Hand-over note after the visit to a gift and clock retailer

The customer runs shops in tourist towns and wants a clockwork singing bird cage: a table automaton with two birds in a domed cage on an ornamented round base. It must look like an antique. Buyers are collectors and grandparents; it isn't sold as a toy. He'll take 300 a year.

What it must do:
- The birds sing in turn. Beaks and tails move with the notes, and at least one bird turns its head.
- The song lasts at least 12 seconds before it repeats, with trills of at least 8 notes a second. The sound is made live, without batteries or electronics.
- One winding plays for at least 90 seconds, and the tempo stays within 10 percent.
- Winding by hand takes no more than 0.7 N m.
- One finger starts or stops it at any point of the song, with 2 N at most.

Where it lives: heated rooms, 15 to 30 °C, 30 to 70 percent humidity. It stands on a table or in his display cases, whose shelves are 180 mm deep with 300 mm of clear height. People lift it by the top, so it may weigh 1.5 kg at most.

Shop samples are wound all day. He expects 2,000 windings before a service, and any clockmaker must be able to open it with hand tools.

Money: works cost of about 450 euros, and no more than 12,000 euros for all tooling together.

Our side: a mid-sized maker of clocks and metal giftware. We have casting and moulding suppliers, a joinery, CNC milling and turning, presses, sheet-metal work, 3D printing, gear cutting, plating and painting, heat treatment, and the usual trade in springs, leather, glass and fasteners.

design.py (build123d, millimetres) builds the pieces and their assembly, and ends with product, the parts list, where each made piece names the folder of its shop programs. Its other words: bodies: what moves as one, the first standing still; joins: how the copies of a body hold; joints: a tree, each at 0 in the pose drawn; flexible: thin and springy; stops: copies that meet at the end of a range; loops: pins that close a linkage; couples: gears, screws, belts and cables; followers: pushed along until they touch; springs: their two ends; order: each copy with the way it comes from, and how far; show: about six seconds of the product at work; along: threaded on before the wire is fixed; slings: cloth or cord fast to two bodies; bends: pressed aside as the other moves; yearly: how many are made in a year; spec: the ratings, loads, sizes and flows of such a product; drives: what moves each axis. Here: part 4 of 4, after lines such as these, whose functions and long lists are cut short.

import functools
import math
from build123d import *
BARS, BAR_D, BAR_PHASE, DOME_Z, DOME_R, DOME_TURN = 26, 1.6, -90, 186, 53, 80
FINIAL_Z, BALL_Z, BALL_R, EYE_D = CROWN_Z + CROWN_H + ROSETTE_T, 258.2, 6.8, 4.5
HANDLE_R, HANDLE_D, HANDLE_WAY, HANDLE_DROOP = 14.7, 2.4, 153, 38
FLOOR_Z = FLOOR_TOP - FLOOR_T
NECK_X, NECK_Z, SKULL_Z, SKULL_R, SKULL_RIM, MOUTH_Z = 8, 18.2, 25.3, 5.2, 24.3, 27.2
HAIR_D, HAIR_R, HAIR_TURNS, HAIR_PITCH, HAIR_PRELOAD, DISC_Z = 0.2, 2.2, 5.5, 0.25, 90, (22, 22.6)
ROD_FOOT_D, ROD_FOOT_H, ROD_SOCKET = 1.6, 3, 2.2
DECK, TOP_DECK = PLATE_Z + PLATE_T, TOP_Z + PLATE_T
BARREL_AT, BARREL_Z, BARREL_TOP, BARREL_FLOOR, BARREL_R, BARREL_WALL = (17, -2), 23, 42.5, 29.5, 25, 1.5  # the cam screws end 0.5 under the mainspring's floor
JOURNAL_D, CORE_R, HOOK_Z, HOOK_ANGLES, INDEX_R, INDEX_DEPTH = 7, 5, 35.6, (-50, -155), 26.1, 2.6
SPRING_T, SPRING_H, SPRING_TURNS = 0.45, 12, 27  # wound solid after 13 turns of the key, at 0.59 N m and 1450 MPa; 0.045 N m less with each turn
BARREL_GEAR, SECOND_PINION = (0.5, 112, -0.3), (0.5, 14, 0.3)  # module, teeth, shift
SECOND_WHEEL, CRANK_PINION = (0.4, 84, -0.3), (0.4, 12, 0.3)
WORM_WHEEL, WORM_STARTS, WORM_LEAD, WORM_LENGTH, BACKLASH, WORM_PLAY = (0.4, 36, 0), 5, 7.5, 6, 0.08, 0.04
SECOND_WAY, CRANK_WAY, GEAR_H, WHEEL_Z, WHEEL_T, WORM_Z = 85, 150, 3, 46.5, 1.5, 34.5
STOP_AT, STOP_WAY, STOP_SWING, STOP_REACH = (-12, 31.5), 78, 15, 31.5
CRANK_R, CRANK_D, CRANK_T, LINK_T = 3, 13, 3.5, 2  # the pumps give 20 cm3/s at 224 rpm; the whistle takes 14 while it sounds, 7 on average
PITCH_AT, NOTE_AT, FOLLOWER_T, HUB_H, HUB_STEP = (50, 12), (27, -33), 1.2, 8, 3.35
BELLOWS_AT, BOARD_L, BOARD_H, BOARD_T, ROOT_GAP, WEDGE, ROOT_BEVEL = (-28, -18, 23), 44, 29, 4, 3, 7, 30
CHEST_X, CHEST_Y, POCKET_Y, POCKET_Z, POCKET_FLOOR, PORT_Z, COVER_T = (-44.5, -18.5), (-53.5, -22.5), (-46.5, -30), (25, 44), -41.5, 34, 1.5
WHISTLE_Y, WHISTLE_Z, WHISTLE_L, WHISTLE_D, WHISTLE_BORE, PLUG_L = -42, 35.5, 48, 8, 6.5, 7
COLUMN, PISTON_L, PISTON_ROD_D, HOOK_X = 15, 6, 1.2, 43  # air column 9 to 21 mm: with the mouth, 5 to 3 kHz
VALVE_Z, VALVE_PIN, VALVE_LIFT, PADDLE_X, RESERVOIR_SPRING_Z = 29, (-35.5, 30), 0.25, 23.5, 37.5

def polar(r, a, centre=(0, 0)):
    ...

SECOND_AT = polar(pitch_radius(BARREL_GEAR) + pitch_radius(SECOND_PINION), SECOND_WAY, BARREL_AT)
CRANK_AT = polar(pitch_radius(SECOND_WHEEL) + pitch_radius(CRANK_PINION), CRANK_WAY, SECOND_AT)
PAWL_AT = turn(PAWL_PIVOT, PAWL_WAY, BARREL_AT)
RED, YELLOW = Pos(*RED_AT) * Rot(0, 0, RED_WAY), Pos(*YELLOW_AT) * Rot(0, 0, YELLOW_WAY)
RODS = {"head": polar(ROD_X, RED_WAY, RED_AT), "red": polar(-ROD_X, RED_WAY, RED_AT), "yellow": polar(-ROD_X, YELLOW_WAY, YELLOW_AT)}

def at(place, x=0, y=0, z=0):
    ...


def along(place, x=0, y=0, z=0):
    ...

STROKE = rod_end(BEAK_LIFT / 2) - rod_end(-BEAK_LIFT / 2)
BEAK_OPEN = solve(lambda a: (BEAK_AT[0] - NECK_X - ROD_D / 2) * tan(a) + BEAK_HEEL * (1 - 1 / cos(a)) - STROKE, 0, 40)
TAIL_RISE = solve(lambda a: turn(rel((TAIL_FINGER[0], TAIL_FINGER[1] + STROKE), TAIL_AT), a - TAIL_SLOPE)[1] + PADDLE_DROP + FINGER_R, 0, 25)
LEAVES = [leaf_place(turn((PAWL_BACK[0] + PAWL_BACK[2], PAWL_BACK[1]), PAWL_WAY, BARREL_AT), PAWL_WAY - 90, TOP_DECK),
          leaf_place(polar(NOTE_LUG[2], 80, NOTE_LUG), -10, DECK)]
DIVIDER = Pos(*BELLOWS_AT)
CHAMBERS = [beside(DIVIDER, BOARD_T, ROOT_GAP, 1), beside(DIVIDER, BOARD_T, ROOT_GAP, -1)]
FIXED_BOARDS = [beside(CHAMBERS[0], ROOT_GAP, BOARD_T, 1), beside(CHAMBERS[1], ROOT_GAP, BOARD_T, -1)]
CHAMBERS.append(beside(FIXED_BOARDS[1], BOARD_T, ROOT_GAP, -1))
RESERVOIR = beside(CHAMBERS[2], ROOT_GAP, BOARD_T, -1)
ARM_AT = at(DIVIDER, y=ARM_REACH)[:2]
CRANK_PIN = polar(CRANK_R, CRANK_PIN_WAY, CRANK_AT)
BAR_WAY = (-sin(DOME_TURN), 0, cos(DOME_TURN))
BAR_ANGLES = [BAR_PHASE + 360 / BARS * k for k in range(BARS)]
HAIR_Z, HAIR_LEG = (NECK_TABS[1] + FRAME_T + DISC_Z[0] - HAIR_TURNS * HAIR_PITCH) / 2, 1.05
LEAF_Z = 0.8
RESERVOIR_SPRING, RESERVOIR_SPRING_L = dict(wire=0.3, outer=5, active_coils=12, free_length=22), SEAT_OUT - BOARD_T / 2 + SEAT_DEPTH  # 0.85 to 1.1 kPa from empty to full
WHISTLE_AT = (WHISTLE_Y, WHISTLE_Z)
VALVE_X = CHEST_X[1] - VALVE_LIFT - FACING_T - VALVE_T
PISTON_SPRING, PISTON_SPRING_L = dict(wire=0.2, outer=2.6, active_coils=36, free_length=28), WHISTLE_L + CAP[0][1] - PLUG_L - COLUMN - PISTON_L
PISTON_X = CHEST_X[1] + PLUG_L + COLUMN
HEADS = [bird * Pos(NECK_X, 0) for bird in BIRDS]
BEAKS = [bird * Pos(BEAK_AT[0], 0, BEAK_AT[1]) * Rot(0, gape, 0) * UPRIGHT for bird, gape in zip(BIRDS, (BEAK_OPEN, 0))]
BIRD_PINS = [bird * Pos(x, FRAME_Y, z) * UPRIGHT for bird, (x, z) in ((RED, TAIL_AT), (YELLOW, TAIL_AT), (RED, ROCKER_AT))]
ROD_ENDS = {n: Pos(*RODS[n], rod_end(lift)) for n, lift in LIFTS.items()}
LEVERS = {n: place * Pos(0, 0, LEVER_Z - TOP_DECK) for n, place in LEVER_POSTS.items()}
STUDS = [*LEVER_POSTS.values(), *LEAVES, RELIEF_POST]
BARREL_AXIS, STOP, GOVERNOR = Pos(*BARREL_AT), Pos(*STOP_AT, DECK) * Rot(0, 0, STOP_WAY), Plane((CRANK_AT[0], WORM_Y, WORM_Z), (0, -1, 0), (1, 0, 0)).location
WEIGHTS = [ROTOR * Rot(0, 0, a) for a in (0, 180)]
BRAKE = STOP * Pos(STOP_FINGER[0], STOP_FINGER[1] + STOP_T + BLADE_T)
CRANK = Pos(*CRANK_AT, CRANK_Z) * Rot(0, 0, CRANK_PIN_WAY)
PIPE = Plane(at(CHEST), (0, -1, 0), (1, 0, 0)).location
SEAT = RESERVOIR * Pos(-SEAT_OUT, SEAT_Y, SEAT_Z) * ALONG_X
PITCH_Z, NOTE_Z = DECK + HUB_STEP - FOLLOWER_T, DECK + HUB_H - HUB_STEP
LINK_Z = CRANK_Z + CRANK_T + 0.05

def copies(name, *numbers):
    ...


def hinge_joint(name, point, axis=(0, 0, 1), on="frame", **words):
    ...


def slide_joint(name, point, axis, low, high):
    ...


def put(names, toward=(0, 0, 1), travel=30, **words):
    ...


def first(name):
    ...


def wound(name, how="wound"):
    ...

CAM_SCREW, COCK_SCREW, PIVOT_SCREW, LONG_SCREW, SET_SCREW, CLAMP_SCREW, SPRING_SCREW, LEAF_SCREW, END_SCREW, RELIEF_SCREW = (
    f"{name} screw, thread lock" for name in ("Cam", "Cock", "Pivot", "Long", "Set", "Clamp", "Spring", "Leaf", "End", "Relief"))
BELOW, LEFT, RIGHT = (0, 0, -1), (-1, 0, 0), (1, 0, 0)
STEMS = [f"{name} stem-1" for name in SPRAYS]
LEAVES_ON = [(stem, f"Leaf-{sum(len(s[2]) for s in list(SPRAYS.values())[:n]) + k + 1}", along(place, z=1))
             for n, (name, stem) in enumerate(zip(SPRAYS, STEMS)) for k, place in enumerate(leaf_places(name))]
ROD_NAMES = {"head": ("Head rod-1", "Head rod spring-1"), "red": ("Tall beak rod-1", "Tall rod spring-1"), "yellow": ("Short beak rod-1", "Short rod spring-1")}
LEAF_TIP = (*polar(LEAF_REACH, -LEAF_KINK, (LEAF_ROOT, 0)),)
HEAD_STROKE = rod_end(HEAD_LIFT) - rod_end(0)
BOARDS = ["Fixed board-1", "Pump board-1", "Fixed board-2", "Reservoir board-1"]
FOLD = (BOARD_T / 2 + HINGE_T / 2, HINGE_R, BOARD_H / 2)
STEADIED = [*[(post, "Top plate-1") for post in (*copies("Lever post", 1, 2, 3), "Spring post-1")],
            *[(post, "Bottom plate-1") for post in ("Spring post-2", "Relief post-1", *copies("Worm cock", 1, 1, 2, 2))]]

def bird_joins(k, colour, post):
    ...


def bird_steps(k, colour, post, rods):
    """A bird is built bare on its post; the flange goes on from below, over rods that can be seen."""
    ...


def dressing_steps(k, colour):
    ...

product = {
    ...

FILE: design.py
    "bodies": {
        "frame": ["Bottom plate-1"],
        "key": ["Winding arbor-1", "Arbor hook-1", "Ratchet-1", "Ratchet pin-1", "Key stem-1", "Key wing-1"],
        "pawl": ["Pawl-1"],
        "barrel": ["Barrel-1", "Barrel lid-1", "Index pin-1", "Barrel hook-1", "Mainspring-1", "Pitch cam-1", "Cam spacer-1", "Note cam-1", *copies(CAM_SCREW, 1, 2, 3)],
        "second wheel": ["Second arbor-1", "Second wheel-1"],
        "crank": ["Crank arbor-1", "Worm wheel-1", "Crank-1", f"{SET_SCREW}-1", "Short sleeve-2", f"{PIVOT_SCREW}-2"],
        "governor": ["Worm-1", "Governor rotor-1", *copies("Governor leaf", 1, 2), *copies("Governor shoe", 1, 2), *copies(LEAF_SCREW, 1, 2, 3, 4)],
        "stop lever": ["Stop lever-1", "Brake leaf-1", "Brake pad-1", f"{LEAF_SCREW}-5"],
        "pump link": ["Pump link-1"],
        "pump": ["Pump board-1", "Pump arm-1", *copies("Valve flap", 1, 2)],
        "reservoir": ["Reservoir board-1", "Valve flap-5"],
        "pitch lever": ["Pitch lever-1", "Follower hub-1"],
        "piston": ["Piston-1", "Piston rod-1"],
        "note lever": ["Note lever-1", "Follower hub-2"],
        "note valve": ["Note valve-1", "Valve facing-1", "Valve rod-1", "Valve cap-1"],
        **{f"{n} lever": [f"Bird lever-{k}"] for k, n in enumerate(RODS, 1)},
        "head rod": ["Head rod-1", "Rod foot-1"],
        "red rod": ["Tall beak rod-1", "Rod foot-2", "Crosshead-1", f"{CLAMP_SCREW}-1", "Beak wire-1"],
        "yellow rod": ["Short beak rod-1", "Rod foot-3", "Crosshead-2", f"{CLAMP_SCREW}-2", "Beak wire-2"],
        "bell crank": ["Bell crank-1"],
        "red head": ["Neck spindle-1", "Neck arm-1", "Neck-1", "Red hackle-1", "Head-1", "Crown feathers-1", "Beak pin-1", *copies("Eye", 1, 2)],
        "red beak": ["Lower beak-1"], "red tail": ["Tail lever-1", "Tail feather-1", "Red tail covert-1"],
        "yellow beak": ["Lower beak-2"], "yellow tail": ["Tail lever-2", "Tail feather-2", "Yellow tail covert-1"],
        "ring": ["Carrying ring-1"],
    },
    "joins": [
        # soft solder on the base, the cage and the birds' frames; silver solder in the carrying ring's own joint; hide glue on the bellows and the feathers; epoxy in the flanges and on the pump arm
        ["Under rosette-1", "Crown disc-1", "solder"], ["Plinth-1", "Drum-1", "solder"], ["Drum-1", "Shoulder-1", "solder"], ["Floor cloth-1", "Floor-1", "glue"], ["Sound mesh-1", "Bottom plate-1", "solder"],
        *[[bar, other, "solder"] for bar in copies("Bar", *range(1, BARS + 1)) for other in ("Foot ring-1", "Hoop-1", "Crown disc-1")],
        *bird_joins(1, "Red", "Tall post-1"), *bird_joins(2, "Yellow", "Short post-1"),
        ["Bird pin-3", "Bird frame-1", "stake"], ["Neck spindle-1", "Neck arm-1", "stake"], ["Neck spindle-2", "Bird frame-2", "solder"],  # only the red head turns
        *[[f"Rod foot-{k}", names[0], "solder"] for k, names in enumerate(ROD_NAMES.values(), 1)],
        ["Binding-1", "Twig-1", "tie"], ["Binding-1", "Tall post-1", "tie"], *[[stem, "Twig-1", "solder"] for stem in STEMS], *[[leaf, stem, "glue"] for stem, leaf, _ in LEAVES_ON],
        *[[post, plate, "press"] for post, plate in STEADIED[:len(STUDS)]], *[[f"Steady pin-{k}", other, "press"] for k, pair in enumerate(STEADIED, 1) for other in pair],
        *[[f"Lever pin-{k}", f"Lever post-{k}", "press"] for k in (1, 2, 3)],
        ["Barrel lid-1", "Barrel-1", "press"], ["Index pin-1", "Barrel-1", "press"], ["Barrel hook-1", "Barrel-1", "stake"], ["Arbor hook-1", "Winding arbor-1", "press"],
        ["Ratchet pin-1", "Winding arbor-1", "press"], ["Key wing-1", "Key stem-1", "solder"],
        ["Second wheel-1", "Second arbor-1", "press"], ["Worm wheel-1", "Crank arbor-1", "press"], ["Governor rotor-1", "Worm-1", "press"],
        ["Governor cup-1", "Worm cock-1", "press"], ["Worm bush-1", "Worm cock-2", "press"], ["Brake pad-1", "Brake leaf-1", "glue"],
        ["Follower hub-1", "Pitch lever-1", "solder"], ["Follower hub-2", "Note lever-1", "solder"],
        ["Pin-1", "Chest cover-1", "press"], *[[dowel, "Bottom plate-1", "press"] for dowel in copies("Chest dowel", 1, 2)],
        *[[f"Dowel-{1 + k}", other, "glue"] for k in range(4) for other in ("Air chest-1", f"Fixed board-{1 + k // 2}")], *[[f"Fixed board-{k}", "Air chest-1", "glue"] for k in (1, 2)],
        ["Pump arm-1", "Pump board-1", "glue"], *[[f"Board hinge-{k}", other, "glue"] for k, b in enumerate(BOARDS[1::2], 1) for other in ("Air chest-1", b)],
        *[[f"Valve flap-{k}", other, "glue"] for k, other in enumerate(["Pump board-1"] * 2 + ["Air chest-1"] * 2 + ["Reservoir board-1"], 1)],
        *[["Pump skin-1", other, "glue"] for other in (*BOARDS[:3], "Air chest-1")], *[["Reservoir skin-1", other, "glue"] for other in (BOARDS[3], "Pump skin-1", "Air chest-1")],
        ["Valve facing-1", "Note valve-1", "glue"], ["Valve rod-1", "Note valve-1", "solder"], ["Whistle-1", "Chest cover-1", "solder"], ["Rod guide-1", "Whistle-1", "solder"],
        ["Plug pin-1", "Whistle-1", "press"], ["Plug pin-1", "Whistle plug-1", "press"], ["Whistle cap-1", "Whistle-1", "press"], ["Piston rod-1", "Piston-1", "solder"],
    ],
    "joints": [
        hinge_joint("key", (*BARREL_AT, DECK), holds_by=["Ratchet-1", "Pawl-1"]),
        hinge_joint("pawl", (*PAWL_AT, TOP_DECK), range=[-9, 1]),
        hinge_joint("barrel", (*BARREL_AT, HOOK_Z)),
        hinge_joint("second wheel", (*SECOND_AT, WHEEL_Z)),
        hinge_joint("crank", (*CRANK_AT, WORM_Z)),
        hinge_joint("governor", at(GOVERNOR), RIGHT),
        hinge_joint("stop lever", (*STOP_AT, DECK), range=[0, STOP_SWING], holds_by=["Washer-1", "Stop lever-1"]),
        hinge_joint("pump", at(DIVIDER, *FOLD), range=[-4.5, 4.5], flexes="Board hinge-1"),
        hinge_joint("pump link", (*ARM_AT, LINK_Z + LINK_T / 2), on="pump"),
        hinge_joint("reservoir", at(RESERVOIR, *FOLD), range=[-3.5, 3], flexes="Board hinge-2", holds_by="load"),
        hinge_joint("pitch lever", (*PITCH_AT, PITCH_Z), range=[-6.5, 6.5]),
        slide_joint("piston", (PISTON_X, *WHISTLE_AT), RIGHT, -6.1, 6.1),
        hinge_joint("note lever", (*NOTE_AT, NOTE_Z), range=[-0.3, 4.3]),
        slide_joint("note valve", (VALVE_X, WHISTLE_Y, VALVE_Z), RIGHT, -0.05, VALVE_LIFT + 0.07),
        *[hinge_joint(f"{n} lever", at(LEVERS[n]), along(LEVERS[n], y=-1), range=span) for n, span in (("head", [-2.7, 2.7]), ("red", [-2.8, 0.1]), ("yellow", [-0.1, 2.8]))],
        slide_joint("head rod", at(ROD_ENDS["head"]), (0, 0, 1), -HEAD_STROKE - 0.05, HEAD_STROKE + 0.05),
        slide_joint("red rod", at(ROD_ENDS["red"]), (0, 0, 1), -STROKE - 0.03, 0.03),
        slide_joint("yellow rod", at(ROD_ENDS["yellow"]), (0, 0, 1), -0.03, STROKE + 0.03),
        hinge_joint("bell crank", at(BIRD_PINS[2], z=0.4), along(RED, y=1), range=[-14, 14]),
        hinge_joint("red head", at(HEADS[0], z=NECK_Z), range=[-34, 34]),
        hinge_joint("red beak", at(BEAKS[0]), along(RED, y=1), on="red head", range=[-BEAK_OPEN, 0.5]),
        hinge_joint("yellow beak", at(BEAKS[1]), along(YELLOW, y=1), range=[0, BEAK_OPEN + 0.5]),
        hinge_joint("red tail", at(BIRD_PINS[0], z=0.4), along(RED, y=1), range=[-TAIL_RISE - 0.3, 0.3]),
        hinge_joint("yellow tail", at(BIRD_PINS[1], z=0.4), along(YELLOW, y=1), range=[-0.3, TAIL_RISE + 0.3]),
        hinge_joint("ring", (0, 0, BALL_Z), (*polar(1, HANDLE_WAY - 90), 0), range=[0, 180 + 2 * HANDLE_DROOP], slack=True, holds_by="hand"),
    ],
    "stops": [{"joint": "stop lever", "at": a, "between": ["Stop lever-1", "Bottom plate-1"]} for a in (0, STOP_SWING)],
    # The mainspring between arbor and barrel drives all. Pumps and cams take 0.17 N m, 0.27 at worst, and the governor the rest: seven turns of 15 seconds
    # Clock oil goes on every pivot and in the oil sinks; light grease on the mainspring, the worm, the cams and under the stop lever; the governor's cup and the brake stay dry
    "drives": [{"joint": "barrel", "by": ["Winding arbor-1", "Barrel-1"], "rated": 0.3, "peak": 0.59, "speed": 24}],
    "couples": [
        {"follows": "second wheel", "drive": "barrel", "ratio": -BARREL_GEAR[1] / SECOND_PINION[1], "between": ["Second arbor-1", "Barrel-1"]},
        {"follows": "crank", "drive": "second wheel", "ratio": -SECOND_WHEEL[1] / CRANK_PINION[1], "between": ["Crank arbor-1", "Second wheel-1"]},
        {"follows": "governor", "drive": "crank", "ratio": WORM_WHEEL[1] / WORM_STARTS, "between": ["Worm-1", "Worm wheel-1"]},
    ],
    "followers": [
        {"joint": "pawl", "between": ["Pawl-1", "Ratchet-1"], "toward": 1},
        {"joint": "pitch lever", "between": ["Pitch lever-1", "Pitch cam-1"], "toward": -1},
        {"joint": "note lever", "between": ["Note lever-1", "Note cam-1"], "toward": 1},
        {"joint": "note valve", "between": ["Valve cap-1", "Note lever-1"], "toward": 1},
        *[{"joint": f"{n} lever", "between": [f"Bird lever-{k}", "Barrel lid-1"], "toward": -1} for k, n in enumerate(RODS, 1)],
        *[{"joint": f"{n} rod", "between": [f"Rod foot-{k}", f"Bird lever-{k}"], "toward": -1} for k, n in enumerate(RODS, 1)],
        {"joint": "piston", "between": ["Piston rod-1", "Pitch lever-1"], "toward": -1},
        {"joint": "bell crank", "between": ["Bell crank-1", "Head rod-1"], "toward": -1},
        {"joint": "red head", "between": ["Neck arm-1", "Bell crank-1"], "toward": 1},
        *[{"joint": f"{n} beak", "between": [f"Lower beak-{k}", f"Beak wire-{k}"], "toward": -1} for k, n in ((1, "red"), (2, "yellow"))],
        *[{"joint": f"{n} tail", "between": [f"Tail lever-{k}", f"Crosshead-{k}"], "toward": -1} for k, n in ((1, "red"), (2, "yellow"))],
    ],
    "loops": [{"between": ["pump link", "crank"], "at": (*CRANK_PIN, LINK_Z + LINK_T / 2), "axis": (0, 0, 1)}],
    "springs": [
        {"copy": "Mainspring-1", "from": ["key", (*polar(CORE_R + SPRING_T / 2, HOOK_ANGLES[0], BARREL_AT), HOOK_Z)], "to": ["barrel", (*polar(BARREL_R - SPRING_T / 2, HOOK_ANGLES[1], BARREL_AT), HOOK_Z)]},
        {"copy": "Leaf spring-1", "from": ["frame", at(LEAVES[0], z=LEAF_Z + 0.4)], "to": ["pawl", at(LEAVES[0], *LEAF_TIP, LEAF_Z + 0.4)]},
        {"copy": "Leaf spring-2", "from": ["frame", at(LEAVES[1], z=NOTE_Z + 0.6 - DECK)], "to": ["note lever", at(LEAVES[1], *LEAF_TIP, NOTE_Z + 0.6 - DECK)]},
        {"copy": "Piston spring-1", "from": ["frame", (PISTON_X + PISTON_L + PISTON_SPRING_L, *WHISTLE_AT)], "to": ["piston", (PISTON_X + PISTON_L, *WHISTLE_AT)]},
        {"copy": "Head spring-1", "from": ["frame", at(HEADS[0], 0, -HAIR_R, HAIR_Z - HAIR_LEG)], "to": ["red head", at(HEADS[0], 0, HAIR_R, HAIR_Z + HAIR_TURNS * HAIR_PITCH + HAIR_LEG)]},
        {"copy": "Valve spring-1", "from": ["frame", (POCKET_FLOOR, WHISTLE_Y, VALVE_Z)], "to": ["note valve", (VALVE_X, WHISTLE_Y, VALVE_Z)]},
        {"copy": "Reservoir spring-1", "from": ["frame", at(SEAT)], "to": ["reservoir", at(SEAT, z=RESERVOIR_SPRING_L)]},
        *[{"copy": ROD_NAMES[n][1], "from": ["frame", (*RODS[n], FLOOR_Z)], "to": [f"{n} rod", at(ROD_ENDS[n], z=ROD_FOOT_H)]} for n in RODS],
    ],
    "bends": [["Brake leaf-1", "Governor rotor-1"], ["Brake pad-1", "Governor rotor-1"], ["Valve flap-5", f"{RELIEF_SCREW}-1"]],
    "slings": [["Pump skin-1", "frame", "pump"], ["Reservoir skin-1", "frame", "reservoir"]],
    "order": [
        {"group": "arbor", "steps": [first("Winding arbor-1"), put("Arbor hook-1", (*polar(1, HOOK_ANGLES[0]), 0), 8)]},
        {"group": "barrel", "steps": [
            first("Barrel-1"), put("Barrel hook-1", (*polar(-1, HOOK_ANGLES[1]), 0), 6), put("Index pin-1", travel=5), put("Note cam-1", BELOW, 8), put("Cam spacer-1", BELOW, 8), put("Pitch cam-1", BELOW, 8),
            put(copies(CAM_SCREW, 1, 2, 3), BELOW, 10), put("@arbor", travel=35), wound("Mainspring-1"), put("Barrel lid-1", travel=20)]},
        {"group": "second wheel", "steps": [first("Second arbor-1"), put("Second wheel-1", travel=8)]},
        {"group": "crank arbor", "steps": [first("Crank arbor-1"), put("Worm wheel-1", BELOW, 20)]},
        *[{"group": f"weight {k}", "steps": [first(f"Governor shoe-{k}"), put(f"Governor leaf-{k}", along(place, y=-1), 3), put(f"{LEAF_SCREW}-{k}", along(place, y=-1), 5)]} for k, place in enumerate(WEIGHTS, 1)],
        {"group": "cup", "steps": [first("Worm cock-1"), put("Governor cup-1", RIGHT, 8), put(f"{END_SCREW}-1", LEFT, 5)]},
        {"group": "bush", "steps": [first("Worm cock-2"), put("Worm bush-1", RIGHT, 4)]},
        {"group": "governor", "steps": [
            first("Worm-1"), put("Governor rotor-1", LEFT, 22), *[put(name, along(place, y=1), 5) for k, place in enumerate(WEIGHTS, 1) for name in (f"@weight {k}", f"{LEAF_SCREW}-{k + 2}")],
            put("@cup", LEFT, 12), put("@bush", RIGHT, 5)]},
        {"group": "brake", "steps": [first("Brake leaf-1"), put("Brake pad-1", along(BRAKE, y=1), 3)]},
        {"group": "pitch lever", "steps": [first("Follower hub-1"), put("Pitch lever-1", BELOW, 6)]},
        {"group": "note lever", "steps": [first("Follower hub-2"), put("Note lever-1", travel=6)]},
        # Every pin is pressed on the bench, before its post goes into a plate
        *[{"group": f"bird lever {k}", "steps": [first(f"Lever post-{k}"), put(f"Steady pin-{k}", BELOW, 4), put(f"Bird lever-{k}", travel=8), put(f"Lever pin-{k}", along(place, y=-1), 9)]}
          for k, place in enumerate(LEVERS.values(), 1)],
        *[{"group": f"leaf spring {k}", "steps": [first(f"Spring post-{k}"), put(f"Steady pin-{k + 3}", BELOW, 4), put(f"Leaf spring-{k}", travel=8), put(f"{SPRING_SCREW}-{k}", along(place, y=-1), 6)]}
          for k, place in enumerate(LEAVES, 1)],
        {"group": "relief post", "steps": [first("Relief post-1"), put("Steady pin-6", BELOW, 4)]},
        {"group": "top plate", "steps": [first("Top plate-1"), *[put(f"@bird lever {k}", travel=10) for k in (1, 2, 3)], put("@leaf spring 1", travel=6)]},
        {"group": "piston", "steps": [first("Piston rod-1"), put("Whistle cap-1", LEFT, 27), put("Piston spring-1", LEFT, 20), put("Piston-1", LEFT, 8)]},
        {"group": "valve", "steps": [first("Valve rod-1"), put("Note valve-1", LEFT, 22), put("Valve facing-1", RIGHT, 5)]},
        # The whistle is soldered while it is empty
        {"group": "whistle", "steps": [first("Whistle-1"), put("Chest cover-1", LEFT, 5), put("Rod guide-1", RIGHT, 20), put("Whistle plug-1", LEFT, 10), put("Plug pin-1", travel=10), put("Pin-1", LEFT, 8),
                                       put("@piston", RIGHT, 24), put("@valve", LEFT, 48), put("Valve cap-1", RIGHT, 6), put("Valve spring-1", LEFT, 24)]},
        {"group": "pump board", "steps": [first("Pump board-1"), put("Valve flap-1", RIGHT, 5), put("Valve flap-2", LEFT, 5), put("Board hinge-1", RIGHT, 6)]},
        {"group": "reservoir board", "steps": [first("Reservoir board-1"), put("Valve flap-5", along(RESERVOIR, x=1), 5), put("Board hinge-2", along(RESERVOIR, x=1), 6)]},
        {"group": "bellows", "steps": [
            first("Air chest-1"), put(copies("Valve flap", 3, 4), RIGHT, 20),
            *[step for k, place in enumerate(FIXED_BOARDS) for step in (put(copies("Dowel", 1 + 2 * k, 2 + 2 * k), along(place, y=1), 8), put(f"Fixed board-{k + 1}", along(place, y=1), 8))],
            put("@pump board", travel=35), put("@reservoir board", along(RESERVOIR, x=-1), 10), put("Pump skin-1", (0, 1, 0), 55), put("Reservoir skin-1", along(FIXED_BOARDS[1], y=1), 55),
            put("Pump arm-1", (0, 1, 0), 14),
            put("Chest gasket-1", RIGHT, 5), put("@whistle", RIGHT, 28), put(copies("Wood screw", 1, 2, 3, 4), RIGHT, 12)]},
        {"group": "foliage", "steps": [first("Twig-1"), *[put(stem, travel=4) for stem in STEMS], *[put(leaf, facing, 2) for _, leaf, facing in LEAVES_ON]]},
        *bird_steps(1, "Red", "Tall post-1", ("head", "red")), *bird_steps(2, "Yellow", "Short post-1", ("yellow",)),
        # Shell and cage are each lacquered whole after soldering
        {"group": "shell", "steps": [first("Drum-1"), put("Plinth-1", BELOW, 8), put("Shoulder-1", travel=8)]},
        {"group": "finial", "steps": [first("Carrying ring-1"), {"put": ["Finial-1"], "along": "Carrying ring-1"}]},  # the ring is closed through the ball and silver-soldered, before both come to the cage
        {"group": "cage", "steps": [
            first("Crown disc-1"), *[put(f"Bar-{k}", along(Rot(0, 0, a), *[-v for v in BAR_WAY]), 6) for k, a in enumerate(BAR_ANGLES, 1)], put("Hoop-1", travel=62), put("Foot ring-1", BELOW, 5),
            put("Under rosette-1", BELOW, 5), put("Rosette-1", travel=8), put("@finial", travel=15)]},
        first("Bottom plate-1"), put("Sound mesh-1", travel=5), put(copies("Chest dowel", 1, 2), travel=6), put("@leaf spring 2", travel=6), put("@relief post", travel=6),
        put(copies("Pillar", 1, 2, 3, 4), travel=6), put(copies("Pillar screw", 1, 2, 3, 4), BELOW, 10),
        put("Stop lever-1", travel=20), put("Washer-1", travel=5), put("Friction spring-1", travel=5), put("Long sleeve-3", travel=12), put(f"{LONG_SCREW}-3", travel=15),
        put("@barrel", travel=50), {"put": ["@pitch lever"], "path": [(2.5, 0, 0), (0, 0, 40)]}, {"put": ["@note lever"], "path": [(1.5, -4.5, 0), (0, 0, 40)]},
        put(copies("Long sleeve", 1, 2), travel=12), put(copies(LONG_SCREW, 1, 2), travel=15),
        put("@crank arbor", travel=40), put("@second wheel", travel=40), put("@governor", (0, 1, 0), 35), put(copies("Steady pin", 7, 8, 9, 10), BELOW, 6), put(copies(COCK_SCREW, 1, 2), travel=10),
        put("@brake", travel=20), put(f"{LEAF_SCREW}-5", along(BRAKE, y=1), 4),
        put("@bellows", travel=40), put(copies("Chest screw", 1, 2), BELOW, 14), put("Reservoir spring-1", travel=20), put(f"{RELIEF_SCREW}-1", along(SEAT, z=-1), 18),
        put("@top plate", travel=15), put(copies("Pillar screw", 5, 6, 7, 8), travel=10),
        put("Ratchet-1", travel=8), put("Ratchet pin-1", (0, -1, 0), 9), put("Pawl-1", travel=8), put("Short sleeve-1", travel=5), put(f"{PIVOT_SCREW}-1", travel=10),
        put("Crank-1", travel=8), put(f"{SET_SCREW}-1", along(CRANK, x=-1), 7), put("Pump link-1", travel=8), put("Short sleeve-2", travel=5), put(f"{PIVOT_SCREW}-2", travel=10),
        put(copies("Floor support", 1, 2, 3), travel=50), put(copies("Foot", 1, 2, 3), BELOW, 10),
        # The movement is tuned here: valve cap, relief screw and end screw
        put("Floor-1", travel=10), put(copies("Floor screw", 1, 2, 3), travel=8), put("Floor cloth-1", travel=5),
        put("@Yellow bird", travel=20), put(copies("Flange screw", 3, 4), travel=8), put("@Red bird", travel=60), put(copies("Flange screw", 1, 2), travel=8),
        # The crossheads are set to the running movement, then the birds are dressed
        *dressing_steps(2, "Yellow"), *dressing_steps(1, "Red"),
        put("@shell", travel=135), put("@cage", travel=85), put(copies("Cage screw", 1, 2, 3, 4), travel=8),
        {"group": "key", "steps": [first("Key stem-1"), put("Key wing-1", BELOW, 10)]}, put("@key", BELOW, 10),
    ],
    "show": [{"move": {"key": 363}, "seconds": 1}, {"move": {"barrel": 168, "reservoir": 2.5}, "seconds": 7, "steady": True}, {"move": {"stop lever": STOP_SWING}, "seconds": 0.5}],
    # The mass is an estimate
    "spec": {"size": [155, 155, 265], "grams": 1250,
             "flows": [{"of": "air", "bar": 0.01, "in": at(CHAMBERS[2], y=10, z=PORT_Z - BELLOWS_AT[2]), "out": at(PIPE, 3, 0, PLUG_L + 0.8), "open": {"note valve": 0}, "shut": {"note valve": VALVE_LIFT}}]},
}
